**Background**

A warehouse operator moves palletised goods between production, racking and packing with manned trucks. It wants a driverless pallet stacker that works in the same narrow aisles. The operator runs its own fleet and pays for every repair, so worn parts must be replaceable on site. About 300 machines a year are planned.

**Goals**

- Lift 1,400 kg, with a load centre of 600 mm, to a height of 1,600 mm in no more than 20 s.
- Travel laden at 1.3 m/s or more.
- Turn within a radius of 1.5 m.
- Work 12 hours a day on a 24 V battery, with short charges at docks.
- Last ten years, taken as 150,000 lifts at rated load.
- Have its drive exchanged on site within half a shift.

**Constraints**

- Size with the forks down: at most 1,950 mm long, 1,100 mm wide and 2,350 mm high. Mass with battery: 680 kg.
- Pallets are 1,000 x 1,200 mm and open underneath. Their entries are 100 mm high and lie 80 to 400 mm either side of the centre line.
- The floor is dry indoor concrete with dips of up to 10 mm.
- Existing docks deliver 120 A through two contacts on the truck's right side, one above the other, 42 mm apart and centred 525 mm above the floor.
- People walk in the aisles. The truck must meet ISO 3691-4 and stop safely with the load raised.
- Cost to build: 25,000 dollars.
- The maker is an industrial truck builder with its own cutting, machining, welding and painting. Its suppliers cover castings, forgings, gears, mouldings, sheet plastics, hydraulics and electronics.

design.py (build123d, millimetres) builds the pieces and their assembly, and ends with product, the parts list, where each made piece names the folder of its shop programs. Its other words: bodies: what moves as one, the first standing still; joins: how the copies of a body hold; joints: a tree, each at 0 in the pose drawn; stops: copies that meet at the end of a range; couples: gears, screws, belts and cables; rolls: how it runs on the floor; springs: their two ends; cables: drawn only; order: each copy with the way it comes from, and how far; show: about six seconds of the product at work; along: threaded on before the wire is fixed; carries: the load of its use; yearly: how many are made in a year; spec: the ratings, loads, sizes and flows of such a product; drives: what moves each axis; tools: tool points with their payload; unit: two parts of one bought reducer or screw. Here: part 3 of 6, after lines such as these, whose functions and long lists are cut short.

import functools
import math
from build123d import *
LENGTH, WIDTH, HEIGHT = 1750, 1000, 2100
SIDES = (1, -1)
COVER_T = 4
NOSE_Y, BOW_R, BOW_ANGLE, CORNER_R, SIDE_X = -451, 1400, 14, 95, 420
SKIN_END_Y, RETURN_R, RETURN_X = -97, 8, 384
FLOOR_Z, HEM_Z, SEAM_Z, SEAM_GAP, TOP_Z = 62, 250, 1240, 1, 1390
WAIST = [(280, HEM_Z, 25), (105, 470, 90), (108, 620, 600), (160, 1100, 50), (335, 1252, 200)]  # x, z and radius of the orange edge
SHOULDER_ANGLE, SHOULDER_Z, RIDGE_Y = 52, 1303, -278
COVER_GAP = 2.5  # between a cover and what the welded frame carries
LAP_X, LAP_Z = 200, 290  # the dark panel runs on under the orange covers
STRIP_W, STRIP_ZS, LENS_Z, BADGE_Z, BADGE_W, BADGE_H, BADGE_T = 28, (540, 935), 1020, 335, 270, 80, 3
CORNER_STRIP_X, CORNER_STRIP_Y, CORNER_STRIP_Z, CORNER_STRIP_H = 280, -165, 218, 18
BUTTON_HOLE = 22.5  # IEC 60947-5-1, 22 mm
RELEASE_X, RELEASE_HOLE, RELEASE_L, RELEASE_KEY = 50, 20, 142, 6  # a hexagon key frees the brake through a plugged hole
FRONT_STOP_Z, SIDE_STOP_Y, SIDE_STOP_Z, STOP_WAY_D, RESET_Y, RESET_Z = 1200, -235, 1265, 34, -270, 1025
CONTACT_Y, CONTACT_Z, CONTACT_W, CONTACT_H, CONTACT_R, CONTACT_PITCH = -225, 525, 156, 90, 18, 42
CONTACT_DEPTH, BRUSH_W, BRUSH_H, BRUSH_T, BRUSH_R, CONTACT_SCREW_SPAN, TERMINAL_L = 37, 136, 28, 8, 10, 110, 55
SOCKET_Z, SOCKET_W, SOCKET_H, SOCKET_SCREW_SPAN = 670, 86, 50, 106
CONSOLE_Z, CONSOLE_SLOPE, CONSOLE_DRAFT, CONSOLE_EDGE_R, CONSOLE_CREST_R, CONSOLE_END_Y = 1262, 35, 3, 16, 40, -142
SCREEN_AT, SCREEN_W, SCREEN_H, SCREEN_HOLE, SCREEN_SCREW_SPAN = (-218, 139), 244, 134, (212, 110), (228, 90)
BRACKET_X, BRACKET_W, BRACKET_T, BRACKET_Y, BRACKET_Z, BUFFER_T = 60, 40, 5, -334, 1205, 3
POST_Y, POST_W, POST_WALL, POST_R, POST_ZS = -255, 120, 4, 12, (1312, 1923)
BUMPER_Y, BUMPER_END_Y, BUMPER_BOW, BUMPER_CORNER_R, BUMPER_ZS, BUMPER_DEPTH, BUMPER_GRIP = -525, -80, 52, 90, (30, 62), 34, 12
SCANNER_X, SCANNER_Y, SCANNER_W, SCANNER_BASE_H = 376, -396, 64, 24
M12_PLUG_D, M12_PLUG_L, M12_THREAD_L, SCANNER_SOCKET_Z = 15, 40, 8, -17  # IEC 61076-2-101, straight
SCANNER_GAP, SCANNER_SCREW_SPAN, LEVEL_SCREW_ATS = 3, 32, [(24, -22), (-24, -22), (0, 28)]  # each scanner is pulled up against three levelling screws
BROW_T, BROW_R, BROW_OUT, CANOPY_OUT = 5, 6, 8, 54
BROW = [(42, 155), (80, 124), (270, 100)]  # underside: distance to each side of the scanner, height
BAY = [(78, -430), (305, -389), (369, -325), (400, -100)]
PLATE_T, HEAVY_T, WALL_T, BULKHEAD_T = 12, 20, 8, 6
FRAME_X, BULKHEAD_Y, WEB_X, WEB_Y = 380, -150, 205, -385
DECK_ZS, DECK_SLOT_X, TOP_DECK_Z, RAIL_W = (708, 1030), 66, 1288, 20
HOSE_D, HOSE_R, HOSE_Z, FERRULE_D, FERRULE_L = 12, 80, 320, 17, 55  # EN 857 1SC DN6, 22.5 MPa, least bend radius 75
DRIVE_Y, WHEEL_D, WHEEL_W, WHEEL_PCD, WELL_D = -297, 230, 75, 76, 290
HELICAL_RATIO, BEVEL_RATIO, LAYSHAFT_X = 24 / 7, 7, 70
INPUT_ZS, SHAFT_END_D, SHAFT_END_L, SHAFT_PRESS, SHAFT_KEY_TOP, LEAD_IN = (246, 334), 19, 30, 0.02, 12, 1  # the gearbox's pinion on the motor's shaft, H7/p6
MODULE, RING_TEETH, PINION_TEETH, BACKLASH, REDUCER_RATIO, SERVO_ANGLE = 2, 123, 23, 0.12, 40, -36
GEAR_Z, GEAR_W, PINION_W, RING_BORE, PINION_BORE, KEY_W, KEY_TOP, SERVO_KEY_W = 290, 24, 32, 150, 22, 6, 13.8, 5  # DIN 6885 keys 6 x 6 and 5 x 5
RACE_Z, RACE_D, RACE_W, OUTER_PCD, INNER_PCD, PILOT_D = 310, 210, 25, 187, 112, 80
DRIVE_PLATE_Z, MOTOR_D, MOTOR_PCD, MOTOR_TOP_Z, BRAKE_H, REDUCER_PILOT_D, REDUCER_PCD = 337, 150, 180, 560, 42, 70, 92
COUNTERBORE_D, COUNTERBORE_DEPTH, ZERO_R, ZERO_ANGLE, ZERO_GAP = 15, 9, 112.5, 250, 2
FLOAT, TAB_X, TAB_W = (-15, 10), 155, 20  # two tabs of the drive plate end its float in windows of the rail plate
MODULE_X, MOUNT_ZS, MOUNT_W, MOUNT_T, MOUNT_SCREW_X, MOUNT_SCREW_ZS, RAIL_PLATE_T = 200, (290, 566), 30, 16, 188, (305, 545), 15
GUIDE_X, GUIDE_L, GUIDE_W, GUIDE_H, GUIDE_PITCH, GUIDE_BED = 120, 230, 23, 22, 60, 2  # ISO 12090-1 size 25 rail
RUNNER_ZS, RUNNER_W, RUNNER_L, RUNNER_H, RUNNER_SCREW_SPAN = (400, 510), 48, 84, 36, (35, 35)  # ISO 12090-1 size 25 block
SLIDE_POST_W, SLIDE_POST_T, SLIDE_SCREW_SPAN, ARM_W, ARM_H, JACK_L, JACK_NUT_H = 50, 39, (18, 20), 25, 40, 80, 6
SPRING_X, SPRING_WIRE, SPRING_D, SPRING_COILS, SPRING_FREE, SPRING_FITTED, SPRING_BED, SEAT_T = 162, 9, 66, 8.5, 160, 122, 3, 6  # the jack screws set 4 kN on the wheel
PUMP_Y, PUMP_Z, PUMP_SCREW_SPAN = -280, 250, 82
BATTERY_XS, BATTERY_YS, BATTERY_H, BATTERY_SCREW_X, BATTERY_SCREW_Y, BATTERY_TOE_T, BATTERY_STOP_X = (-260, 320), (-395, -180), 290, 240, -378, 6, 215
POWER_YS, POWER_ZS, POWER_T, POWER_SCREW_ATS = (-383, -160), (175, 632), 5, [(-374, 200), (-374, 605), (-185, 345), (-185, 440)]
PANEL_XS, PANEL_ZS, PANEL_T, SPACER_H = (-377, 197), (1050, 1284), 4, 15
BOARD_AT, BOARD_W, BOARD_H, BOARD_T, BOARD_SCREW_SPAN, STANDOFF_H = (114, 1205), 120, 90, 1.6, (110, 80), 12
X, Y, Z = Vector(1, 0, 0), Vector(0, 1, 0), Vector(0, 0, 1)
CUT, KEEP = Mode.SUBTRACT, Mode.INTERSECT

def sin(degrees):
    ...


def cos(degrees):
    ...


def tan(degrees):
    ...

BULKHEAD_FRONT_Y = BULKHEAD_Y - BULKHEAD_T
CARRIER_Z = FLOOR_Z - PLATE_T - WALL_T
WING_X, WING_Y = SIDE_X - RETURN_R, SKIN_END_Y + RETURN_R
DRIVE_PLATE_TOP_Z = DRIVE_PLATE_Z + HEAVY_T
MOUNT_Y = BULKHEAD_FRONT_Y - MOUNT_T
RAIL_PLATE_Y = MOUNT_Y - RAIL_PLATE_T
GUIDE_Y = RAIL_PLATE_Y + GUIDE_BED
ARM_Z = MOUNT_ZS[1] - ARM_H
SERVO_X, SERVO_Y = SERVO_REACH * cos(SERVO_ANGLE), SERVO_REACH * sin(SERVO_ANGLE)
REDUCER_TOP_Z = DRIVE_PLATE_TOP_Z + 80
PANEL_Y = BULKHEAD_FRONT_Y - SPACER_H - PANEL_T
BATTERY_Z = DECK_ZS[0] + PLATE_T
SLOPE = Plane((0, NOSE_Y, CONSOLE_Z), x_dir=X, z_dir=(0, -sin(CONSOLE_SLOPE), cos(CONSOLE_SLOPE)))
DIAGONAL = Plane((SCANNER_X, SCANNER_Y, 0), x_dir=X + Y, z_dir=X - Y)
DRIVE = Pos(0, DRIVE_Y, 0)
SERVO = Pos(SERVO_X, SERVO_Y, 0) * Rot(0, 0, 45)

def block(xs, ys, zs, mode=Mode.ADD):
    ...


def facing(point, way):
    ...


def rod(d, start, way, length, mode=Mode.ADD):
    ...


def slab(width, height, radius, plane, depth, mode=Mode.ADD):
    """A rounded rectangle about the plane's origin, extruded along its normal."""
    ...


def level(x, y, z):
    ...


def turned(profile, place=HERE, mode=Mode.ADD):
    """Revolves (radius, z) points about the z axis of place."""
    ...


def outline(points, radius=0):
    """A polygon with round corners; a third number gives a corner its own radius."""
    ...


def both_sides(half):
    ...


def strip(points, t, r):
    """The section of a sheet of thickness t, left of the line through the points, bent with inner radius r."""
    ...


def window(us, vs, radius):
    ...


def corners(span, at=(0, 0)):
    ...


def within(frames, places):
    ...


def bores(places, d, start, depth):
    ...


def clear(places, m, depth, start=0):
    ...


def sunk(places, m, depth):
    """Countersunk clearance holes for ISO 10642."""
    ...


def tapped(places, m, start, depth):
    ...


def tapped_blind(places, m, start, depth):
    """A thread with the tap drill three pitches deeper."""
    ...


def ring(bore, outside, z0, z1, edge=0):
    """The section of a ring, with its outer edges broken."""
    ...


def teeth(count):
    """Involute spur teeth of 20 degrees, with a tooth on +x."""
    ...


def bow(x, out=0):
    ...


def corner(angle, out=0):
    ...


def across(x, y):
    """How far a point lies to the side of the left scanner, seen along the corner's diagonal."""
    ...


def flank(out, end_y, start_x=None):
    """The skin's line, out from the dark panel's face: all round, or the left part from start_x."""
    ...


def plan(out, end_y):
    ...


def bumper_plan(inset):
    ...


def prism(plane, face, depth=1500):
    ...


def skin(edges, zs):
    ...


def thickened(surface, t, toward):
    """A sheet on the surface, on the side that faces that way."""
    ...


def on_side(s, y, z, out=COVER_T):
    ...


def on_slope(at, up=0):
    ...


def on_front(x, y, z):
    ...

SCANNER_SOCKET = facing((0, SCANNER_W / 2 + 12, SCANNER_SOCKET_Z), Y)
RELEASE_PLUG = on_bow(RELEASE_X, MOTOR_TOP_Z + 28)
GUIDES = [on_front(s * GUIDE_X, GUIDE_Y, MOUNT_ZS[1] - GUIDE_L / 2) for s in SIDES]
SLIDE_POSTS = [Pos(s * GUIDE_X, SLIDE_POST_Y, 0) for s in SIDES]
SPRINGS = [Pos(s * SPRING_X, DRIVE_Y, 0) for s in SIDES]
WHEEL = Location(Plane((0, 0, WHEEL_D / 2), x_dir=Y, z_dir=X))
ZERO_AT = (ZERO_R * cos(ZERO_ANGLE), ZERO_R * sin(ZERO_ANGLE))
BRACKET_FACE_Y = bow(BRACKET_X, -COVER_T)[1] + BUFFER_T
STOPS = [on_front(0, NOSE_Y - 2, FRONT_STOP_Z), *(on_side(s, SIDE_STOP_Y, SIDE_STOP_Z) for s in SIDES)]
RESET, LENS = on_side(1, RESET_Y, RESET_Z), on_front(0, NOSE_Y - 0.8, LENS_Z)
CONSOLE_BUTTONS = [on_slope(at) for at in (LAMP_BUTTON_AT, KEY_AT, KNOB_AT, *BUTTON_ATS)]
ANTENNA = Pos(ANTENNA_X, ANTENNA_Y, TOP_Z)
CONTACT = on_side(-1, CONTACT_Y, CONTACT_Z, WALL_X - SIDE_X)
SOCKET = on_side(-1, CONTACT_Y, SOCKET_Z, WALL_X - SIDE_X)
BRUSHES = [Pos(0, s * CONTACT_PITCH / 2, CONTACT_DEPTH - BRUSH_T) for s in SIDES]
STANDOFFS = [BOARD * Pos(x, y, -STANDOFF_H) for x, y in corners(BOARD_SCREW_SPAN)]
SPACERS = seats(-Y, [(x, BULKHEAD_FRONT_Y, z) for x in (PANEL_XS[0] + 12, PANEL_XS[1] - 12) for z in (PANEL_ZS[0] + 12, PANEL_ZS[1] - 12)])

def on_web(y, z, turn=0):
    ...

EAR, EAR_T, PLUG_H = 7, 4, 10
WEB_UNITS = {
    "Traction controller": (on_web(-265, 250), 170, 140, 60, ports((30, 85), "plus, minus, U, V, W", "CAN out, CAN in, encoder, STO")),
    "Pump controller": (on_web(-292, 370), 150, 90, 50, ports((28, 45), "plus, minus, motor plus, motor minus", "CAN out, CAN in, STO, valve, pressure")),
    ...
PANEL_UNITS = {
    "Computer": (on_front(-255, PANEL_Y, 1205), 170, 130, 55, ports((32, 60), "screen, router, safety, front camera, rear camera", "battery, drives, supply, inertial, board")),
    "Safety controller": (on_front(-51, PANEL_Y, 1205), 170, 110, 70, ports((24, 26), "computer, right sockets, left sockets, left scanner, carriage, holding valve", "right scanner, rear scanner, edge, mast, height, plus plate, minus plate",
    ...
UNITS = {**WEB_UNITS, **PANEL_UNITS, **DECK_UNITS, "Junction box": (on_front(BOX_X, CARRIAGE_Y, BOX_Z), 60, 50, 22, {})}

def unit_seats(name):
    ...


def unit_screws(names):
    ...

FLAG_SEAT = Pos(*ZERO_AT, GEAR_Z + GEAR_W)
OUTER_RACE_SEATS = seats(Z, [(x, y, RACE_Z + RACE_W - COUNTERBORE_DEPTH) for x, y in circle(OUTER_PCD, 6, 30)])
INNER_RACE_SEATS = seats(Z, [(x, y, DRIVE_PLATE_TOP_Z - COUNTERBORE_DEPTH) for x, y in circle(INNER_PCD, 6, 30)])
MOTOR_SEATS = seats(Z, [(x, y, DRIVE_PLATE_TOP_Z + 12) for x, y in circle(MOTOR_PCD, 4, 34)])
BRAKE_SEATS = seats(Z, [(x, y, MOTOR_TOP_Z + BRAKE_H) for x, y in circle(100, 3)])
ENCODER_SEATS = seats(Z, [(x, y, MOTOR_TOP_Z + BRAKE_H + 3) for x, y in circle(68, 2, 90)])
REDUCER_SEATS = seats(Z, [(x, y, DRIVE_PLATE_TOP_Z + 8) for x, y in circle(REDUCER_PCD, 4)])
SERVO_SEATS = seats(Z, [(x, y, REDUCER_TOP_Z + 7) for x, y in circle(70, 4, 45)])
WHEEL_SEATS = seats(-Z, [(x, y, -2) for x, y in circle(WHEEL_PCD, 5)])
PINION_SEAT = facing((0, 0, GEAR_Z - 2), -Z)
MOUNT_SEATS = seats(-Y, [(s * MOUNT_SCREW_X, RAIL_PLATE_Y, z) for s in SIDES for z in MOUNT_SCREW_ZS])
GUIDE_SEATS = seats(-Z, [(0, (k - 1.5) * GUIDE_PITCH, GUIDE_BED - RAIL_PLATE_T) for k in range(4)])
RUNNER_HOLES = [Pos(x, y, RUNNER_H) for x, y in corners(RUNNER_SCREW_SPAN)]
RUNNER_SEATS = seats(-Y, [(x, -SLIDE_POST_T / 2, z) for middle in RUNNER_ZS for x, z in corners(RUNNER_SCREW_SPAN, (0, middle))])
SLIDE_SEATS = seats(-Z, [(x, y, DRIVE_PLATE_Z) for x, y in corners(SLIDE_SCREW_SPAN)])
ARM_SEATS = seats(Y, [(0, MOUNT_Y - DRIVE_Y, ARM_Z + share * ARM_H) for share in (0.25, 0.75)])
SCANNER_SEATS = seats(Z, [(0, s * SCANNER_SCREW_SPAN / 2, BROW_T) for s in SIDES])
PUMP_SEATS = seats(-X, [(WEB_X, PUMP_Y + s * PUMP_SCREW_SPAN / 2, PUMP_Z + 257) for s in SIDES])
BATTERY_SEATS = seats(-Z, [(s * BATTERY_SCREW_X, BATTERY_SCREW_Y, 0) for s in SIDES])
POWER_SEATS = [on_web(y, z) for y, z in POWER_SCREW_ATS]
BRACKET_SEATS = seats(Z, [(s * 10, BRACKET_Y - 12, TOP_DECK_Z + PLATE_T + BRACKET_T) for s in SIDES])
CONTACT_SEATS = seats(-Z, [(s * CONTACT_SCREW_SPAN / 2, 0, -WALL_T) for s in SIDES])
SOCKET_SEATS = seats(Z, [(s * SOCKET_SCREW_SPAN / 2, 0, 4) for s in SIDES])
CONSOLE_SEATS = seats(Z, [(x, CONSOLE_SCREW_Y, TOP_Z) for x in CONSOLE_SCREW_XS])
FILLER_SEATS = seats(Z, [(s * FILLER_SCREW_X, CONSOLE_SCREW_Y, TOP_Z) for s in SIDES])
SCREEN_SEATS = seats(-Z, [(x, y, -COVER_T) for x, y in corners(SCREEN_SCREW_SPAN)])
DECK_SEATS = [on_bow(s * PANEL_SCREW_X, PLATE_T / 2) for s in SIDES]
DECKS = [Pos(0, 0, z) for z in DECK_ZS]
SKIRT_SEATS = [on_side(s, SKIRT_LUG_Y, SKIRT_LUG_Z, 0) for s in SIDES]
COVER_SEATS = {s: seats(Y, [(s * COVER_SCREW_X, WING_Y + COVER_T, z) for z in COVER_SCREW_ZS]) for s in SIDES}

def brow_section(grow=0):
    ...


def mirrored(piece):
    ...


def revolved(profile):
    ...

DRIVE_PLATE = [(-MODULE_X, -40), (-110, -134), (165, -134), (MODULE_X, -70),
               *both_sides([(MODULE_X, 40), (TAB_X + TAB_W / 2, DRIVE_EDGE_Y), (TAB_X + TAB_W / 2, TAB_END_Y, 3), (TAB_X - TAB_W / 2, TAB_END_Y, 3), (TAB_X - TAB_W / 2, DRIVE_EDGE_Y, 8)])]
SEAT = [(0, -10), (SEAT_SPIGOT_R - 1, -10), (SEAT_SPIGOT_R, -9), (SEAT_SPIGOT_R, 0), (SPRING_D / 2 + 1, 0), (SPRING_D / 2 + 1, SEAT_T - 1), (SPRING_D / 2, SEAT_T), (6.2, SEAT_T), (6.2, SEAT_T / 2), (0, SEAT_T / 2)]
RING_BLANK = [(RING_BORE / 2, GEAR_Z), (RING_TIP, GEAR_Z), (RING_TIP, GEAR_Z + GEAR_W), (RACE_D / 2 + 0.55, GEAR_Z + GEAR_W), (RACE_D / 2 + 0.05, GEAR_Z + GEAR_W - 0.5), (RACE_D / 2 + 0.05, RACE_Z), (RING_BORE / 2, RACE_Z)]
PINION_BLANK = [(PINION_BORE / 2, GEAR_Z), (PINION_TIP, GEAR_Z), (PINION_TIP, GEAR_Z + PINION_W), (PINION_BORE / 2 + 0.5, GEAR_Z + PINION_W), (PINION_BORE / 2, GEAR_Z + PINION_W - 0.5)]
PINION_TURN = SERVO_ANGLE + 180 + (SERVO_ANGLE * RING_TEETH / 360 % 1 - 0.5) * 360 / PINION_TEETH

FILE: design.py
PINION = Pos(SERVO_X, SERVO_Y, 0) * Rot(0, 0, PINION_TURN)
INPUT_R = LAYSHAFT_X / (1 + HELICAL_RATIO)
AXLE_Z = WHEEL_D / 2


def make_drive_plate():
    with BuildPart() as part:
        with BuildSketch(Plane.XY.offset(DRIVE_PLATE_Z)):
            add(outline(DRIVE_PLATE, 15))
            Circle(PILOT_D / 2, mode=CUT)
            with Locations((SERVO_X, SERVO_Y)):
                Circle(REDUCER_PILOT_D / 2, mode=CUT)
        extrude(amount=HEAVY_T)
        bores([Pos(s * SPRING_X, 0, DRIVE_PLATE_TOP_Z) for s in SIDES], SPRING_D + 1, 0, SPRING_BED)
        clear(within([DRIVE.inverse()], within(SLIDE_POSTS, SLIDE_SEATS)), 10, HEAVY_T)
        bores(INNER_RACE_SEATS, COUNTERBORE_D, -COUNTERBORE_DEPTH, COUNTERBORE_DEPTH)
        clear(INNER_RACE_SEATS, 8, HEAVY_T - COUNTERBORE_DEPTH)
        tapped(MOTOR_SEATS, 8, 12, HEAVY_T)
        tapped(within([SERVO], REDUCER_SEATS), 6, 8, HEAVY_T)
        tapped([Pos(*ZERO_AT, DRIVE_PLATE_TOP_Z)], 12, 0, HEAVY_T)
    return part.part


def make_rail_plate():
    """The back of the drive module. Both rails lie in beds that are milled in one set-up."""
    low, top = MOUNT_ZS
    with BuildPart() as part:
        with BuildSketch(Plane.XZ.offset(-MOUNT_Y)):
            add(outline(both_sides([(80, low + 40, 15), (80, low), (MODULE_X, low), (MODULE_X, top)])))
            window((-85, 85), (low + 70, top - 40), 20)
            for s in SIDES:
                window((s * (TAB_X - TAB_W / 2 - 7), s * (TAB_X + TAB_W / 2 + 7)), (DRIVE_PLATE_Z + FLOAT[0], DRIVE_PLATE_TOP_Z + FLOAT[1]), 5)
        extrude(amount=RAIL_PLATE_T)
        for s in SIDES:
            block((s * (GUIDE_X - GUIDE_W / 2), s * (GUIDE_X + GUIDE_W / 2 + 0.1)), (RAIL_PLATE_Y, GUIDE_Y), MOUNT_ZS, CUT)
        clear(within(GUIDES, GUIDE_SEATS), 6, RAIL_PLATE_T)
        clear([*MOUNT_SEATS, *within(SPRINGS, ARM_SEATS)], 10, RAIL_PLATE_T)
    return part.part

def guide_section(grow=0):
    x = GUIDE_W / 2 + grow
    return Plane.XZ * outline(both_sides([(x, 0), (x, 7), (x - 3, 10), (x - 3, 14), (x, 17), (x, GUIDE_H - 2), (x - 2, GUIDE_H + grow)]))


def make_guide_rail():
    with BuildPart() as part:
        extrude(guide_section(), amount=GUIDE_L / 2, both=True)
        bores(GUIDE_SEATS, 6, RAIL_PLATE_T - GUIDE_BED, 13)
    return part.part


def make_guide_runner():
    with BuildPart() as part:
        block((-RUNNER_W / 2, RUNNER_W / 2), (-29, 29), (5.5, RUNNER_H))
        block((1 - RUNNER_W / 2, RUNNER_W / 2 - 1), (-RUNNER_L / 2, RUNNER_L / 2), (5.5, RUNNER_H - 1))
        extrude(guide_section(0.03), amount=RUNNER_L, both=True, mode=CUT)
        bores(RUNNER_HOLES, 6, 0, 8)
    return part.part


def make_slide_post():
    """It stands on the drive plate and carries two runners."""
    with BuildPart() as part:
        block((-SLIDE_POST_W / 2, SLIDE_POST_W / 2), (-SLIDE_POST_T / 2, SLIDE_POST_T / 2), (DRIVE_PLATE_TOP_Z, RUNNER_ZS[1] + 30))
        clear(RUNNER_SEATS, 6, SLIDE_POST_T)
        tapped_blind(SLIDE_SEATS, 10, HEAVY_T, 18)
    return part.part


def make_spring_arm():
    with BuildPart() as part:
        block((-ARM_W / 2, ARM_W / 2), (-15, RAIL_PLATE_Y - DRIVE_Y), (ARM_Z, ARM_Z + ARM_H))
        tapped([Pos(0, 0, ARM_Z + ARM_H)], 12, 0, ARM_H)
        tapped_blind(ARM_SEATS, 10, RAIL_PLATE_T, 23)
    return part.part


def make_spring_seat():
    return revolved(SEAT)


def make_drive_spring():
    return revolved(ring(SPRING_D - 2 * SPRING_WIRE, SPRING_D, 0, SPRING_FITTED))


def make_ring_gear():
    with BuildPart() as part:
        extrude(Pos(0, 0, GEAR_Z) * teeth(RING_TEETH), amount=GEAR_W, dir=Z)
        turned([(0, GEAR_Z), *RING_BLANK[:1], *RING_BLANK[:2:-1], (0, GEAR_Z + GEAR_W)], mode=CUT)
        clear(OUTER_RACE_SEATS, 8, 40)
        tapped_blind([FLAG_SEAT], 6, 0, 10)
    return part.part


def make_steering_pinion():
    with BuildPart() as part:
        extrude(Pos(0, 0, GEAR_Z) * teeth(PINION_TEETH), amount=PINION_W, dir=Z)
        turned([(0, GEAR_Z), *PINION_BLANK[:1], *PINION_BLANK[:2:-1], (0, GEAR_Z + PINION_W)], mode=CUT)
        block((0, KEY_TOP), (-KEY_W / 2, KEY_W / 2), (GEAR_Z, GEAR_Z + PINION_W), CUT)
    return part.part


def raceway(gap):
    middle = RACE_Z + RACE_W / 2
    return [(74 + gap, RACE_Z), (74 + gap, middle - 5), (79 + gap, middle), (74 + gap, middle + 5), (74 + gap, RACE_Z + RACE_W)]


def make_inner_race():
    with BuildPart() as part:
        turned([(32, RACE_Z + 1), (74, RACE_Z + 1), *raceway(0)[1:], (72, DRIVE_PLATE_Z), (PILOT_D / 2 - 0.02, DRIVE_PLATE_Z), (PILOT_D / 2 - 0.02, DRIVE_PLATE_Z + 4), (PILOT_D / 2 - 1, DRIVE_PLATE_Z + 5), (32, DRIVE_PLATE_Z + 5)])
        bores(INNER_RACE_SEATS, 8, HEAVY_T - COUNTERBORE_DEPTH, 18)
    return part.part


def make_outer_race():
    with BuildPart() as part:
        turned([*raceway(0.05), (RACE_D / 2, RACE_Z + RACE_W), (RACE_D / 2, RACE_Z + 0.8), (RACE_D / 2 - 0.8, RACE_Z)])
        bores(OUTER_RACE_SEATS, 14, -COUNTERBORE_DEPTH, COUNTERBORE_DEPTH)
        clear(OUTER_RACE_SEATS, 8, RACE_W)
    return part.part


def make_gearbox_housing():
    with BuildPart() as part:
        with BuildSketch(Plane.XY.offset(236)):
            Circle(100)
            with Locations((LAYSHAFT_X, 0)):
                Circle(63)
        extrude(amount=42)
        fillet(part.edges().filter_by(Axis.Z), 30)
        turned([(0, 278), (103, 278), (103, GEAR_Z), (RING_BORE / 2 - 0.03, GEAR_Z), (RING_BORE / 2 - 0.03, GEAR_Z + 5), (RING_BORE / 2 - 1, GEAR_Z + 6), (0, GEAR_Z + 6)])
        turned([(0, 30), (36, 30), (40, 42), (78, 42), (82, 46), (82, 92), (76, 100), (52, 108), (36, 114), (0, 114)], WHEEL)
        with BuildSketch(Plane.YZ.offset(44)):
            add(outline(both_sides([(58, AXLE_Z + 40), (36, 205, 40), (48, 238)])))
        extrude(amount=54)
        turned([(0, 20), (20.05, 20), (20.05, 49), (74, 49), (74, 88), (20.05, 96), (20.05, 108), (0, 108)], WHEEL, CUT)
        turned([(0, 160), (12.55, 160), (12.55, 243), (57, 243), (57, 271), (12.55, 271), (12.55, 284), (0, 284)], Pos(LAYSHAFT_X, 0, 0), CUT)
        rod(2 * INPUT_R + 0.1, (0, 0, 243), Z, 60, CUT)
        bores(OUTER_RACE_SEATS, 8, 36, 16)
    return part.part


def make_gearbox_input():
    """The pinion comes loose with the gearbox. It is pressed onto the motor's keyed shaft, up to the shoulder."""
    (low, top), r = INPUT_ZS, SHAFT_END_D / 2
    floor = top - SHAFT_END_L - 1
    with BuildPart() as part:
        turned([(0, low), (INPUT_R - LEAD_IN, low), (INPUT_R, low + LEAD_IN), (INPUT_R, top), (r + LEAD_IN, top), (r, top - LEAD_IN), (r, floor), (0, floor)])
        block((0, SHAFT_KEY_TOP + 0.3), (-KEY_W / 2, KEY_W / 2), (floor, top), CUT)
    return part.part


def motor_shaft_end():
    """The shaft below its shoulder, with its key."""
    top, r = INPUT_ZS[1], (SHAFT_END_D + SHAFT_PRESS) / 2
    end = top - SHAFT_END_L
    with BuildPart() as part:
        turned([(0, end), (r - LEAD_IN, end), (r, end + LEAD_IN), (r, top), (0, top)])
        block((0, SHAFT_KEY_TOP), (-KEY_W / 2, KEY_W / 2), (end + 2 * LEAD_IN, top))
    return part.part


def make_gearbox_layshaft():  # gears drawn as their pitch surfaces
    wheel = LAYSHAFT_X - INPUT_R - 0.3
    return revolved([(0, AXLE_Z + 50), (7, AXLE_Z + 50), (10, AXLE_Z + 70), (12.5, AXLE_Z + 74), (12.5, 246), (wheel, 246), (wheel, 268), (12.5, 268), (12.5, 283.9), (0, 283.9)])


def make_gearbox_output():  # gears drawn as their pitch surfaces
    with BuildPart() as part:
        turned([(0, -2), (24, -2), (24.98, -1), (24.98, 12), (50, 12), (50, 27), (20, 27), (20, 49.1), (70, 49.1), (70, 59.6), (50, 62.6), (48, 58), (20, 58), (20, 107.9), (0, 107.9)])
        tapped(WHEEL_SEATS, 10, 14, 14.5)
    return part.part


def make_wheel_hub():
    with BuildPart() as part:
        turned([(25, -2), (80, -2), (86, -8), (88, -WHEEL_W / 2), (95, -WHEEL_W / 2), (95, WHEEL_W / 2), (88, WHEEL_W / 2), (86, 18), (80, 12), (25, 12)])
        clear(WHEEL_SEATS, 10, 14)
    return part.part


def make_wheel_tyre():
    with BuildPart() as part:
        turned(ring(190, WHEEL_D, -WHEEL_W / 2, WHEEL_W / 2))
        fillet(part.edges().filter_by(GeomType.CIRCLE).sort_by(SortBy.RADIUS)[-2:], 7)
    return part.part


PHASE_YS, PHASE_X, PHASE_Z = (19, 0, -19), -95, 560


def make_traction_stator():
    z = DRIVE_PLATE_TOP_Z
    with BuildPart() as part:
        fins = [(r, z + 42 + 12 * k + dz) for k in range(11) for r, dz in ((MOTOR_D / 2, 0), (MOTOR_D / 2 - 6, 1), (MOTOR_D / 2 - 6, 6), (MOTOR_D / 2, 7))]
        turned([(12.55, z - 5), (PILOT_D / 2 - 1, z - 5), (PILOT_D / 2 - 0.02, z - 4), (PILOT_D / 2 - 0.02, z), (80, z), (80, z + 12), (MOTOR_D / 2, z + 12), *fins, (MOTOR_D / 2, MOTOR_TOP_Z - 4), (MOTOR_D / 2 - 4, MOTOR_TOP_Z),
                (12.55, MOTOR_TOP_Z), (12.55, MOTOR_TOP_Z - 20), (41, MOTOR_TOP_Z - 20), (41, z + 20), (12.55, z + 20)])
        for seat in MOTOR_SEATS:
            rod(28, seat.position, -Z, 12)
        slab(56, 60, 6, level(PHASE_X + 12, 0, PHASE_Z - 66), 56)
        for y in PHASE_YS:
            rod(16, (PHASE_X, y, PHASE_Z), -Z, 12)
        clear(MOTOR_SEATS, 8, 12)
        bores(BRAKE_SEATS, 5, BRAKE_H, 11)
    return part.part


def make_traction_rotor():
    z = DRIVE_PLATE_TOP_Z
    with BuildPart() as part:
        turned([(0, INPUT_ZS[1]), (12.5, INPUT_ZS[1]), (12.5, z + 20.1), (16, z + 20.1), (16, z + 35), (40.5, z + 35), (40.5, MOTOR_TOP_Z - 35), (16, MOTOR_TOP_Z - 35), (16, MOTOR_TOP_Z - 20.1), (12.5, MOTOR_TOP_Z - 20.1),
                (12.5, MOTOR_TOP_Z), (10, MOTOR_TOP_Z), (10, MOTOR_TOP_Z + 22), (5, MOTOR_TOP_Z + 22), (5, MOTOR_TOP_Z + BRAKE_H + 14), (0, MOTOR_TOP_Z + BRAKE_H + 14)])
        add(motor_shaft_end())
        block((0, 12), (-3, 3), (MOTOR_TOP_Z + 1, MOTOR_TOP_Z + 20))
    return part.part


BRAKE_PLUG = Vector(-46, 0, MOTOR_TOP_Z + BRAKE_H + PLUG_H)


def make_brake():
    """A quarter turn of the release stem carries its cam past centre, and holds the brake open."""
    z, hole = MOTOR_TOP_Z, (DRIVE.inverse() * RELEASE_PLUG).position
    stem = facing((0, 0, hole.Z), (hole.X, hole.Y, 0))
    with BuildPart() as part:
        turned([(14, z), (60, z), (60, z + BRAKE_H - 2), (58, z + BRAKE_H), (14, z + BRAKE_H), (14, z + 14.2), (44, z + 14.2), (44, z + 5), (14, z + 5)])
        rod(10, BRAKE_PLUG, -Z, PLUG_H)
        turned([(0, 55), (11, 55), (11, 76), (6, 76), (6, RELEASE_L), (0, RELEASE_L)], stem)
        with BuildSketch(Plane(stem).offset(RELEASE_L)):
            RegularPolygon(RELEASE_KEY / 2, 6, major_radius=False)
        extrude(amount=-8, mode=CUT)
        clear(BRAKE_SEATS, 5, BRAKE_H)
        bores(ENCODER_SEATS, 3, 3, 8)
    return part.part


def make_brake_disc():
    with BuildPart() as part:
        turned(ring(20.02, 84, MOTOR_TOP_Z + 5.1, MOTOR_TOP_Z + 14.1))
        block((0, 12.2), (-3.01, 3.01), (MOTOR_TOP_Z, MOTOR_TOP_Z + 20), CUT)
    return part.part


ENCODER_PLUGS = [Vector(0, s * 14, MOTOR_TOP_Z + BRAKE_H + 32) for s in SIDES]


def make_motor_encoder():
    z = MOTOR_TOP_Z + BRAKE_H
    with BuildPart() as part:
        turned([(5.5, z), (29, z), (29, z + 22), (27, z + 24), (0, z + 24), (0, z + 15), (5.5, z + 15)])
        for tip in ENCODER_PLUGS:
            rod(12, tip, -Z, PLUG_H)
        slab(14, 78, 5, level(0, 0, z), 3)
        rod(11, (0, 0, z), Z, 15, CUT)
        clear(ENCODER_SEATS, 3, 3)
    return part.part


def make_reducer_housing():
    """Its nose reaches through the drive plate, and holds the output bearings close to the pinion."""
    z, nose = DRIVE_PLATE_TOP_Z, GEAR_Z + PINION_W + 2
    with BuildPart() as part:
        turned([(0, nose), (REDUCER_PILOT_D / 2 - 1, nose), (REDUCER_PILOT_D / 2 - 0.02, nose + 1), (REDUCER_PILOT_D / 2 - 0.02, z), (53, z), (53, z + 8), (37.5, z + 8), (37.5, REDUCER_TOP_Z - 16), (0, REDUCER_TOP_Z - 16)])
        slab(60, 60, 5, level(0, 0, REDUCER_TOP_Z), -16)
        turned([(0, nose), (15.05, nose), (15.05, z + 14), (30, z + 14), (30, z + 60), (12.05, z + 60), (12.05, REDUCER_TOP_Z - 4), (25, REDUCER_TOP_Z - 4), (25, REDUCER_TOP_Z), (0, REDUCER_TOP_Z)], mode=CUT)
        clear(REDUCER_SEATS, 6, 7)
        bores(SERVO_SEATS, 4, 7, 11)
    return part.part


def make_reducer_output():
    z, r = DRIVE_PLATE_TOP_Z, PINION_BORE / 2 - 0.005
    with BuildPart() as part:
        turned([(0, GEAR_Z + 0.5), (r - 0.5, GEAR_Z + 0.5), (r, GEAR_Z + 1), (r, GEAR_Z + PINION_W), (15, GEAR_Z + PINION_W), (15, z + 14.1), (29, z + 14.1), (29, z + 40), (0, z + 40)])
        block((0, KEY_TOP - 0.3), (-KEY_W / 2 + 0.01, KEY_W / 2 - 0.01), (GEAR_Z + 2, GEAR_Z + PINION_W - 2))
        bores([PINION_SEAT], 8, 0, 21.5)
    return part.part


def make_reducer_input():
    z = DRIVE_PLATE_TOP_Z
    with BuildPart() as part:
        turned([(0, z + 40.2), (20, z + 40.2), (20, z + 59.9), (12, z + 59.9), (12, REDUCER_TOP_Z - 6), (7.01, REDUCER_TOP_Z - 6), (7.01, z + 52), (0, z + 52)])
        block((0, 9.3), (-SERVO_KEY_W / 2, SERVO_KEY_W / 2), (z + 52, REDUCER_TOP_Z), CUT)
    return part.part


SERVO_TOP_Z = REDUCER_TOP_Z + 115
SERVO_PLUGS = [Vector(s * 14, 0, SERVO_TOP_Z + PLUG_H) for s in SIDES]


def make_servo_stator():
    z = REDUCER_TOP_Z
    with BuildPart() as part:
        slab(60, 60, 5, level(0, 0, z), 7)
        with BuildSketch(Plane.XY.offset(z)):
            Rectangle(60, 60)
            with Locations(*corners((60, 60))):
                Circle(13, mode=CUT)
        extrude(amount=SERVO_TOP_Z - z)
        rod(49.96, (0, 0, z), -Z, 3)
        turned([(0, z - 3), (7.05, z - 3), (7.05, z + 12), (16, z + 12), (16, z + 80), (7.05, z + 80), (7.05, z + 96), (0, z + 96)], mode=CUT)
        for tip in SERVO_PLUGS:
            rod(16, tip, -Z, PLUG_H)
        clear(SERVO_SEATS, 4, 7)
    return part.part


def make_servo_rotor():
    z = REDUCER_TOP_Z
    with BuildPart() as part:
        turned([(0, z - 26), (7, z - 26), (7, z + 12.1), (15.5, z + 12.1), (15.5, z + 79.9), (7, z + 79.9), (7, z + 95), (0, z + 95)])
        block((0, 9), (0.01 - SERVO_KEY_W / 2, SERVO_KEY_W / 2 - 0.01), (z - 24, z - 8))
    return part.part


ZERO_FACE, ZERO_L = GEAR_Z + GEAR_W + 6 + ZERO_GAP - DRIVE_PLATE_TOP_Z, 50


def make_zero_switch():
    """It sees the head of the flag screw when the wheel stands straight."""
    top = ZERO_FACE + ZERO_L
    return revolved([(0, ZERO_FACE), (6, ZERO_FACE), (6, top), (4, top + 2), (4, top + PLUG_H), (0, top + PLUG_H)])


# ---------------------------------------------------------------- power and control

PUMP_X = WEB_X + WALL_T + 67.5
PUMP_STUD_XS, PUMP_STUD_Y, PUMP_STUD_ZS = (PUMP_X - 20, PUMP_X + 20), PUMP_Y - 78, (PUMP_Z + 385, PUMP_Z + 420)
HOSE_X, HOSE_Y, VALVE_Z, FILLER_AT = 364, PUMP_Y - 40, PUMP_Z + 257, (PUMP_X + 41, PUMP_Y - 94)  # the filler lies open when the left cover is off
VALVE_PLUG, PRESSURE_PLUG = Vector(PUMP_X, PUMP_Y - 98, VALVE_Z + 28), Vector(PUMP_X + 50, PUMP_Y - 50, VALVE_Z + 60)
HOLDING_VALVE, HOLDING_PLUG = on_front(PUMP_X - 42, PUMP_Y - 62, VALVE_Z), (0, 28, 30)
CAVITY_D, CAVITY_PITCH, CAVITY_L = 20, 1.5, 12  # ISO 7789 cavity, M20 x 1.5


def make_power_unit():
    """Tank 208, neck 30, valve block 38 and motor 170 long; two M10 holes 82 apart; port G3/8."""
    with BuildPart() as part:
        slab(135, 240, 18, level(PUMP_X, PUMP_Y, PUMP_Z), 208)
        fillet(part.edges().group_by(Axis.Z)[-1] + part.edges().group_by(Axis.Z)[0], 12)
        for y in (-48, 48):
            slab(46, 130, 8, Plane((PUMP_X + 67.5, PUMP_Y + y, PUMP_Z + 100), x_dir=Y, z_dir=X), -4, CUT)
        rod(120, (PUMP_X, PUMP_Y, PUMP_Z + 200), Z, 38)
        rod(36, (*FILLER_AT, PUMP_Z + 195), Z, 35)
        block((WEB_X + WALL_T, PUMP_X + 62), (PUMP_Y - 62, PUMP_Y + 62), (PUMP_Z + 238, PUMP_Z + 276))
        turned(ring(0, 114, PUMP_Z + 276, PUMP_Z + 446, 6), Pos(PUMP_X, PUMP_Y, 0))
        block((PUMP_X - 34, PUMP_X + 34), (PUMP_STUD_Y + PLUG_H, PUMP_Y), (PUMP_Z + 345, PUMP_Z + 434))
        for x, z in zip(PUMP_STUD_XS, PUMP_STUD_ZS):
            rod(14, (x, PUMP_STUD_Y, z), Y, PLUG_H)
        rod(36, (PUMP_X, PUMP_Y - 62, VALVE_Z), -Y, 46)
        rod(14, VALVE_PLUG, -Z, 20)
        rod(18, PRESSURE_PLUG, -Z, 45)
        rod(20, (PUMP_X, HOSE_Y, VALVE_Z), X, HOSE_X + 10 - PUMP_X)
        rod(FERRULE_D, (HOSE_X, HOSE_Y, VALVE_Z), -Z, FERRULE_L)
        bores(PUMP_SEATS, 10, WALL_T, 20)
        bores([HOLDING_VALVE], CAVITY_D, 0, CAVITY_L + 1)
    return part.part


def make_holding_valve():
    """A seat valve in series with the lowering valve, shut without current. Its knob lets the forks down by hand."""
    with BuildPart() as part:
        hexagon(24, 8)
        rod(CAVITY_D, (0, 0, 0), -Z, CAVITY_L)
        turned([(0, 8), (18, 8), (18, 46), (8, 46), (8, 56), (0, 56)])
        rod(14, HOLDING_PLUG, -Y, 20)
    return part.part


BATTERY_PLUGS = [(-225, BATTERY_Z + 80), (-300, BATTERY_Z + 80), (-260, BATTERY_Z + 200)]
BATTERY_KEY_PLUG = Vector(BATTERY_XS[1] + PLUG_H, *BATTERY_PLUGS[2])


def make_battery():
    width, depth = BATTERY_XS[1] - BATTERY_XS[0], BATTERY_YS[1] - BATTERY_YS[0]
    x, y = sum(BATTERY_XS) / 2, sum(BATTERY_YS) / 2
    with BuildPart() as part:
        slab(width, depth, 8, level(x, y, BATTERY_Z), BATTERY_H - 20)
        slab(width + 4, depth + 4, 10, level(x, y, BATTERY_Z + BATTERY_H - 20), 20)
        for s in SIDES:
            slab(110, 36, 12, Plane((x + s * 180, BATTERY_YS[0], BATTERY_Z + 215), x_dir=X, z_dir=Y), 18, CUT)
        block((BATTERY_XS[0] + 10, BATTERY_XS[1] - 10), (y, BULKHEAD_FRONT_Y - 8), (BATTERY_Z, BATTERY_Z + BATTERY_TOE_T))
        for plug_y, z in BATTERY_PLUGS:
            rod(22, (BATTERY_XS[0], plug_y, z), -X, PLUG_H)
        rod(12, BATTERY_KEY_PLUG, -X, PLUG_H)
        bores(within(DECKS[:1], BATTERY_SEATS), 8, PLATE_T, 16)
    return part.part


def make_unit(name):
    """An electrical unit on its mounting flange, with ribbed sides and its plugs."""
    _, width, height, depth, plugs = UNITS[name]
    with BuildPart() as part:
        slab(width + 4 * EAR, height, 4, Plane.XY, EAR_T)
        slab(width, height, 4, Plane.XY, depth)
        chamfer(part.edges().group_by(Axis.Z)[-1], 2)
        for z in range(10, depth - 6, 8) if width > 100 else ():
            for s in SIDES:
                block((8 - width / 2, width / 2 - 8), (s * height / 2, s * (height / 2 - 5)), (z, z + 4), CUT)
        for x, y in plugs.values():
            rod(16, (x, y, depth - 2), Z, PLUG_H + 2)
        clear(unit_seats(name), 4 if name in PANEL_UNITS else 5, EAR_T)
    return part.part


def make_power_panel():
    """It is fitted and wired on the bench, and lies flat on the web, which takes its heat."""
    with BuildPart() as part:
        slab(POWER_YS[1] - POWER_YS[0], POWER_ZS[1] - POWER_ZS[0], 6, Plane(on_web(sum(POWER_YS) / 2, sum(POWER_ZS) / 2)), -POWER_T)
        clear(POWER_SEATS, 6, POWER_T)
        tapped(unit_screws(WEB_UNITS), 5, EAR_T, POWER_T)
    return part.part


def make_electrical_panel():
    with BuildPart() as part:
        slab(PANEL_XS[1] - PANEL_XS[0], PANEL_ZS[1] - PANEL_ZS[0], 6, Plane((sum(PANEL_XS) / 2, PANEL_Y, sum(PANEL_ZS) / 2), x_dir=X, z_dir=Y), PANEL_T)
        clear(SPACERS, 6, PANEL_T, -SPACER_H - PANEL_T)
        tapped(unit_screws(PANEL_UNITS), 4, EAR_T, PANEL_T)
        bores(STANDOFFS, 4.2, -PANEL_T, PANEL_T)
    return part.part


def make_output_board():
    with BuildPart() as part:
        with BuildSketch():
            Rectangle(BOARD_W, BOARD_H)
            with Locations(*corners(BOARD_SCREW_SPAN)):
                Circle(1.6, mode=CUT)
        extrude(amount=BOARD_T)
    return part.part


def make_contact_block():
    with BuildPart() as part:
        slab(CONTACT_W, CONTACT_H, CONTACT_R, Plane.XY, CONTACT_DEPTH)
        for brush in BRUSHES:
            slab(BRUSH_W + 0.4, BRUSH_H + 0.4, BRUSH_R + 0.2, Plane(brush), BRUSH_T, CUT)
        clear(BRUSHES, 8, CONTACT_DEPTH)
        tapped_blind(CONTACT_SEATS, 6, WALL_T, 15)
    return part.part


def make_contact_plate():
    with BuildPart() as part:
        slab(BRUSH_W, BRUSH_H, BRUSH_R, Plane.XY, BRUSH_T)
        tapped([Pos(0, 0, BRUSH_T)], 8, 0, BRUSH_T)
    return part.part


def make_contact_stud():
    return revolved([(0, BRUSH_T - TERMINAL_L), (3.4, BRUSH_T - TERMINAL_L), (4, BRUSH_T - TERMINAL_L + 0.6), (4, BRUSH_T), (0, BRUSH_T)])


def make_charge_socket():
    with BuildPart() as part:
        slab(SOCKET_SCREW_SPAN + 16, SOCKET_H, 4, Plane.XY, 4)
        slab(SOCKET_W, SOCKET_H, 3, Plane.XY, CONTACT_DEPTH)
        chamfer(part.edges().group_by(Axis.Z)[-1], 1)
        clear(SOCKET_SEATS, 5, 4)
    return part.part


# ---------------------------------------------------------------- covers

@functools.cache
def make_front_panel():
    """The dark waisted panel and its skirt, one hot-formed sheet."""
    lap = outline([(WIDTH, LAP_Z), (300, LAP_Z, 30), (LAP_X, 420, 40), (LAP_X, 1080, 40), (330, 1195, 30), (330, TOP_Z), (WIDTH, TOP_Z)])
    with BuildSketch() as slot:
        add(brow_section(COVER_GAP))
        add(outline([(-BROW[-1][0], 0), *((-u, z + 1) for u, z in reversed(BROW)), *((u, z + 1) for u, z in BROW), (BROW[-1][0], 0)]))
        add(outline([(across(*bow(BAY[0][0] - 2, -COVER_T)), 0), (WIDTH, 0), (WIDTH, LAP_Z), (across(*bow(BAY[0][0] - 2, -COVER_T)), LAP_Z)]), mode=KEEP)
    half = Solid.make_box(WIDTH, WIDTH, TOP_Z, Plane((0, -WIDTH, 0)))
    left = [prism(Plane.XZ, lap), prism(DIAGONAL, slot.face(), 300) & half]
    surface = skin(flank(-COVER_T, SKIN_END_Y), (FLOOR_Z, SEAM_Z - SEAM_GAP)).cut(*left, *(cutter.mirror(Plane.YZ) for cutter in left))
    with BuildPart() as part:
        add(thickened(surface, COVER_T, -Y))
        with BuildSketch(Plane.XZ.offset(-NOSE_Y - 10)):
            with Locations((0, sum(STRIP_ZS) / 2)):
                SlotOverall(STRIP_ZS[1] - STRIP_ZS[0] + 0.4, STRIP_W + 0.4, rotation=90)
        extrude(amount=20, mode=CUT)
        bores([STOPS[0], LENS], BUTTON_HOLE, -1, 10)
        bores([RELEASE_PLUG], RELEASE_HOLE, -1, 10)
        bores([on_side(s, CORNER_STRIP_Y - 50, CORNER_STRIP_Z) for s in SIDES], 7, 0, 10)
        sunk([*within(DECKS, DECK_SEATS), *SKIRT_SEATS], 5, COVER_T)
    return part.part


@functools.cache
def side_cover():
    """An orange cover: it lies on the dark panel and returns to the mast."""
    edge = [(across(*bow(x)), z, r) for x, z, r in WAIST]
    edge += [(across(*corner(SHOULDER_ANGLE)), SHOULDER_Z, 150), (across(SIDE_X, RIDGE_Y), TOP_Z, 30), (WIDTH, TOP_Z), (WIDTH, HEM_Z)]
    bend = (WING_X + RETURN_R * cos(45), SKIN_END_Y + RETURN_R * sin(45))
    line = [*flank(0, SKIN_END_Y, 60), Edge.make_three_point_arc((SIDE_X, SKIN_END_Y), bend, (WING_X, WING_Y)), Edge.make_line((WING_X, WING_Y), (RETURN_X, WING_Y))]
    with BuildPart() as part:
        add(thickened(skin(line, (HEM_Z - 10, TOP_Z + 10)) & prism(DIAGONAL, outline(edge)), COVER_T, X - Y))
        clear(COVER_SEATS[1], 5, COVER_T)
        bores(STOPS[1:2], BUTTON_HOLE, 0, COVER_T)
    return part.part


def make_left_cover():
    with BuildPart() as part:
        add(side_cover())
        bores([RESET], BUTTON_HOLE, 0, COVER_T)
    return part.part


def make_right_cover():
    with BuildPart() as part:
        add(mirrored(side_cover()))
        slab(CONTACT_W + 2 * COVER_GAP, CONTACT_H + 2 * COVER_GAP, CONTACT_R + COVER_GAP, Plane(CONTACT), CONTACT_DEPTH, CUT)
        slab(SOCKET_W + 2 * COVER_GAP, SOCKET_H + 2 * COVER_GAP, 3 + COVER_GAP, Plane(SOCKET), CONTACT_DEPTH, CUT)
    return part.part


def make_cover_hook():
    y = bow(LAP_X, -COVER_T)[1] + 0.3
    with BuildPart() as part:
        with BuildSketch(Plane.XY.offset(-PLATE_T / 2)):
            add(outline([(LAP_X + 5, NOSE_Y), (LAP_X + 60, NOSE_Y), (LAP_X + 60, y + 13, 2), (LAP_X - 14, y + 7, 2), (LAP_X - 14, y + 2), (LAP_X - 6, y), (LAP_X + 5, y, 3)]))
            add(plan(0, 0), mode=KEEP)
        extrude(amount=PLATE_T)
    return part.part

def make_nose_bracket():
    """Its two buffers bear the console's slope, and the front panel beside the stop button."""
    top, under = TOP_DECK_Z + PLATE_T + BRACKET_T, CONSOLE_Z - (COVER_T + BUFFER_T) / cos(CONSOLE_SLOPE)
    line = [(BRACKET_Y, top), (NOSE_Y + (top - under) / tan(CONSOLE_SLOPE), top), (BRACKET_FACE_Y, under + (BRACKET_FACE_Y - NOSE_Y) * tan(CONSOLE_SLOPE)), (BRACKET_FACE_Y, BRACKET_Z)]
    with BuildPart() as part:
        with BuildSketch(Plane.YZ):
            add(strip(line, BRACKET_T, 2 * BRACKET_T))
        extrude(amount=BRACKET_W / 2, both=True)
        clear(BRACKET_SEATS, 6, BRACKET_T)
    return part.part


def console_body(inset, foot_z):
    """The console as a solid, inset from its face, down to foot_z."""
    with BuildPart() as part:
        extrude(Pos(0, 0, foot_z) * plan((SEAM_Z - foot_z) * tan(CONSOLE_DRAFT) - inset, CONSOLE_END_Y + 70), amount=TOP_Z - inset - foot_z, dir=Z, taper=CONSOLE_DRAFT)
        split(bisect_by=SLOPE.offset(-inset), keep=Keep.BOTTOM)
        fillet(part.edges().filter_by(Axis.X).group_by(Axis.Z)[-1].sort_by(Axis.Y)[0], CONSOLE_CREST_R - inset)
        rim = [e for e in part.edges() if e.bounding_box().min.Z > foot_z + 1 and e.center().Y < CONSOLE_END_Y and (abs(e.center().X) > 1 or e.center().Y < NOSE_Y + 20)]
        fillet(rim, CONSOLE_EDGE_R - inset)
    return part.part


# The post stands in a slot that is open to the rear, so that the console comes off to the front; a filler shuts it
POST_SLOT, POST_SLOT_R = (POST_W + 2 * COVER_GAP, 200), POST_R + COVER_GAP
POST_SLOT_Y = POST_Y + (POST_SLOT[1] - POST_SLOT[0]) / 2


def make_console():
    with BuildPart() as part:
        add(console_body(0, SEAM_Z))
        add(console_body(COVER_T, SEAM_Z - 10), mode=CUT)
        block((-WIDTH, WIDTH), (CONSOLE_END_Y, 0), (0, HEIGHT), CUT)
        slab(*POST_SLOT, POST_SLOT_R, level(0, POST_SLOT_Y, TOP_Z + 1), -80, CUT)
        slab(*SCREEN_HOLE, 6, Plane(on_slope(SCREEN_AT, 1)), -COVER_T - 2, CUT)
        bores([*CONSOLE_BUTTONS, ANTENNA], BUTTON_HOLE, -1, COVER_T + 2)
        clear(within([on_slope(SCREEN_AT)], SCREEN_SEATS), 4, COVER_T)
        clear(CONSOLE_SEATS, 5, COVER_T)
        bores(STOPS[1:], STOP_WAY_D, 0, 4 * COVER_T)
    return part.part


def make_console_filler():
    x, y = POST_SLOT[0] / 2 - 0.5, POST_Y + POST_SLOT[0] / 2
    with BuildPart() as part:
        with BuildSketch(Plane.XY.offset(TOP_Z)):
            add(outline(both_sides([(x, y - 8), (x, CONSOLE_END_Y)])))
            with Locations((0, POST_Y)):
                RectangleRounded(POST_SLOT[0], POST_SLOT[0], POST_SLOT_R, mode=CUT)
        extrude(amount=-COVER_T)
        clear(FILLER_SEATS, 5, COVER_T)
    return part.part


DIFFUSER_T = 8
DIFFUSER = on_front(0, NOSE_Y + DIFFUSER_T - 2, sum(STRIP_ZS) / 2)


def make_light_diffuser():
    with BuildPart() as part:
        with BuildSketch():
            SlotOverall(STRIP_ZS[1] - STRIP_ZS[0], STRIP_W, rotation=90)
        extrude(amount=DIFFUSER_T)
    return part.part


def make_light_bar():
    with BuildPart() as part:
        slab(STRIP_W - 6, STRIP_ZS[1] - STRIP_ZS[0] - 20, 3, Plane.XY, -10)
    return part.part


def make_corner_strip():
    with BuildPart() as part:
        add(thickened(skin(flank(0, CORNER_STRIP_Y, CORNER_STRIP_X), (CORNER_STRIP_Z - CORNER_STRIP_H / 2, CORNER_STRIP_Z + CORNER_STRIP_H / 2)), 3, X - Y))
    return part.part


def make_badge():
    half, edge = BADGE_W / 2, BADGE_H / 2 - 12
    with BuildSketch() as shape:
        with BuildLine():
            ThreePointArc((-half, edge + 6), (0, BADGE_H / 2), (half, edge + 6))
            Line((half, edge + 6), (half, -edge + 6))
            ThreePointArc((half, -edge + 6), (0, -BADGE_H / 2), (-half, -edge + 6))
            Line((-half, -edge + 6), (-half, edge + 6))
        make_face()
        fillet(shape.vertices(), 8)
    with BuildPart() as part:
        add(thickened(skin(flank(0, SKIN_END_Y)[:1], (HEM_Z, 2 * BADGE_Z)) & prism(Plane.XZ, Pos(0, BADGE_Z) * shape.face()), BADGE_T, -Y))
    return part.part


def make_safety_edge():
    with BuildPart() as part:
        extrude(Pos(0, 0, BUMPER_ZS[0]) * bumper_plan(0), amount=BUMPER_ZS[1] - BUMPER_ZS[0])
        fillet(part.edges().filter_by(Plane.XY).filter_by(lambda e: e.center().Y < 99), 13)
        extrude(bumper_plan(BUMPER_DEPTH), amount=FLOOR_Z + 1, mode=CUT)
        extrude(Pos(0, 0, CARRIER_Z + 0.5) * bumper_plan(BUMPER_DEPTH - BUMPER_GRIP), amount=WALL_T - 1, mode=CUT)  # its lips squeeze the carrier
        block((-WIDTH, WIDTH), (BUMPER_END_Y, 200), (0, 100), CUT)
    return part.part


def make_lifting_eye():  # DIN 580 M16
    with BuildPart() as part:
        turned([(0, -27), (7, -27), (8, -26), (8, 0), (17.5, 0), (17.5, 3), (11, 11), (0, 11)])
        with Locations(Pos(0, 0, 31.5) * Rot(90, 0, 0)):
            Torus(24.5, 7)
    return part.part


def make_scanner_housing():
    with BuildPart() as part:
        slab(SCANNER_W, SCANNER_W, 10, Plane.XY.offset(-SCANNER_BASE_H), SCANNER_BASE_H - 58)
    return part.part


def make_scanner_base():
    with BuildPart() as part:
        slab(SCANNER_W + 4, SCANNER_W + 4, 12, Plane.XY.offset(-SCANNER_GAP), SCANNER_GAP - SCANNER_BASE_H)
        rod(12, SCANNER_SOCKET.position, -Y, 12)
        bores(SCANNER_SEATS, 5, BROW_T + SCANNER_GAP, 11)
    return part.part


def make_scanner_plug():
    """It passes through the bay wall's grommet, and its coupling nut stands outside."""
    r, end = M12_PLUG_D / 2, M12_PLUG_L - M12_THREAD_L
    return revolved([(0, 0), (6, 0), (6, -M12_THREAD_L), (r, -M12_THREAD_L), (r, 4), (r - 1, 4), (r - 1, 5), (r, 5), (r, end - 10), (4.5, end), (0, end)])


def make_scanner_hood():
    return revolved([(0, -58), (31, -58), (26, -87), (23, -90), (0, -90)])


def neck(depth):
    """The M22 x 1 body of a panel switch."""
    return [(0, -depth), (9, -depth), (9, -16), (11, -16), (11, 0)]


def make_stop_body():
    return revolved([*neck(45), (15, 0), (15, 10), (12, 14), (0, 14)])


def make_stop_mushroom():
    with BuildPart() as part:
        turned([(0, 14), (12, 14), (20, 18), (20, 30), (0, 30)])
        fillet(part.edges().group_by(Axis.Z)[-1], 7)
    return part.part


def make_stop_guard():
    return revolved([(11.2, -2), (31, -2), (33, 0), (33, 9), (31, 11), (28, 11), (25, 0), (11.2, 0)])


def make_push_button():
    return revolved([*neck(28), (15, 0), (15, 5), (14, 6), (11.5, 6), (11.5, 8), (10.5, 9), (0, 9)])


def make_reset_button():
    return revolved([*neck(28), (30, 0), (30, 1.5), (24, 1.5), (23, 0.8), (15, 0.8), (14, 4), (0, 4)])


def make_round_lens():
    return revolved([*neck(26), (20, 0), (20, 2), (17, 4), (8, 5), (0, 5)])


def make_key_switch():
    with BuildPart() as part:
        turned([*neck(28), (15, 0), (15, 6), (10, 10), (0, 10)])
        with BuildSketch(Plane.YZ):
            add(outline(both_sides([(4, 8), (4, 16), (12, 20, 3), (12, 38, 8)])))
        extrude(amount=1.5, both=True)
    return part.part


def make_mode_knob():
    with BuildPart() as part:
        turned([*neck(28), (20, 0), (20, 6), (16, 9), (0, 9)])
        slab(38, 9, 4, Plane.XY.offset(8), 13)
    return part.part


def make_antenna():
    with BuildPart() as part:
        slab(130, 40, 18, Plane.XY, 13)
        fillet(part.edges().group_by(Axis.Z)[-1], 5)
        turned([*neck(20), (0, 0)])
    return part.part


def make_screen_case():
    with BuildPart() as part:
        slab(SCREEN_W, SCREEN_H, 12, Plane.XY, 8)
        chamfer(part.edges().group_by(Axis.Z)[-1], 1.5)
        slab(SCREEN_W - 20, SCREEN_H - 20, 4, Plane.XY.offset(8), -1.5, CUT)
        slab(SCREEN_HOLE[0] - 1, SCREEN_HOLE[1] - 1, 6, Plane.XY, -30)
        bores(SCREEN_SEATS, 4, COVER_T, 6.5)
    return part.part


def make_screen_glass():
    with BuildPart() as part:
        slab(SCREEN_W - 23, SCREEN_H - 23, 3, Plane.XY.offset(8), -1.5)
    return part.part
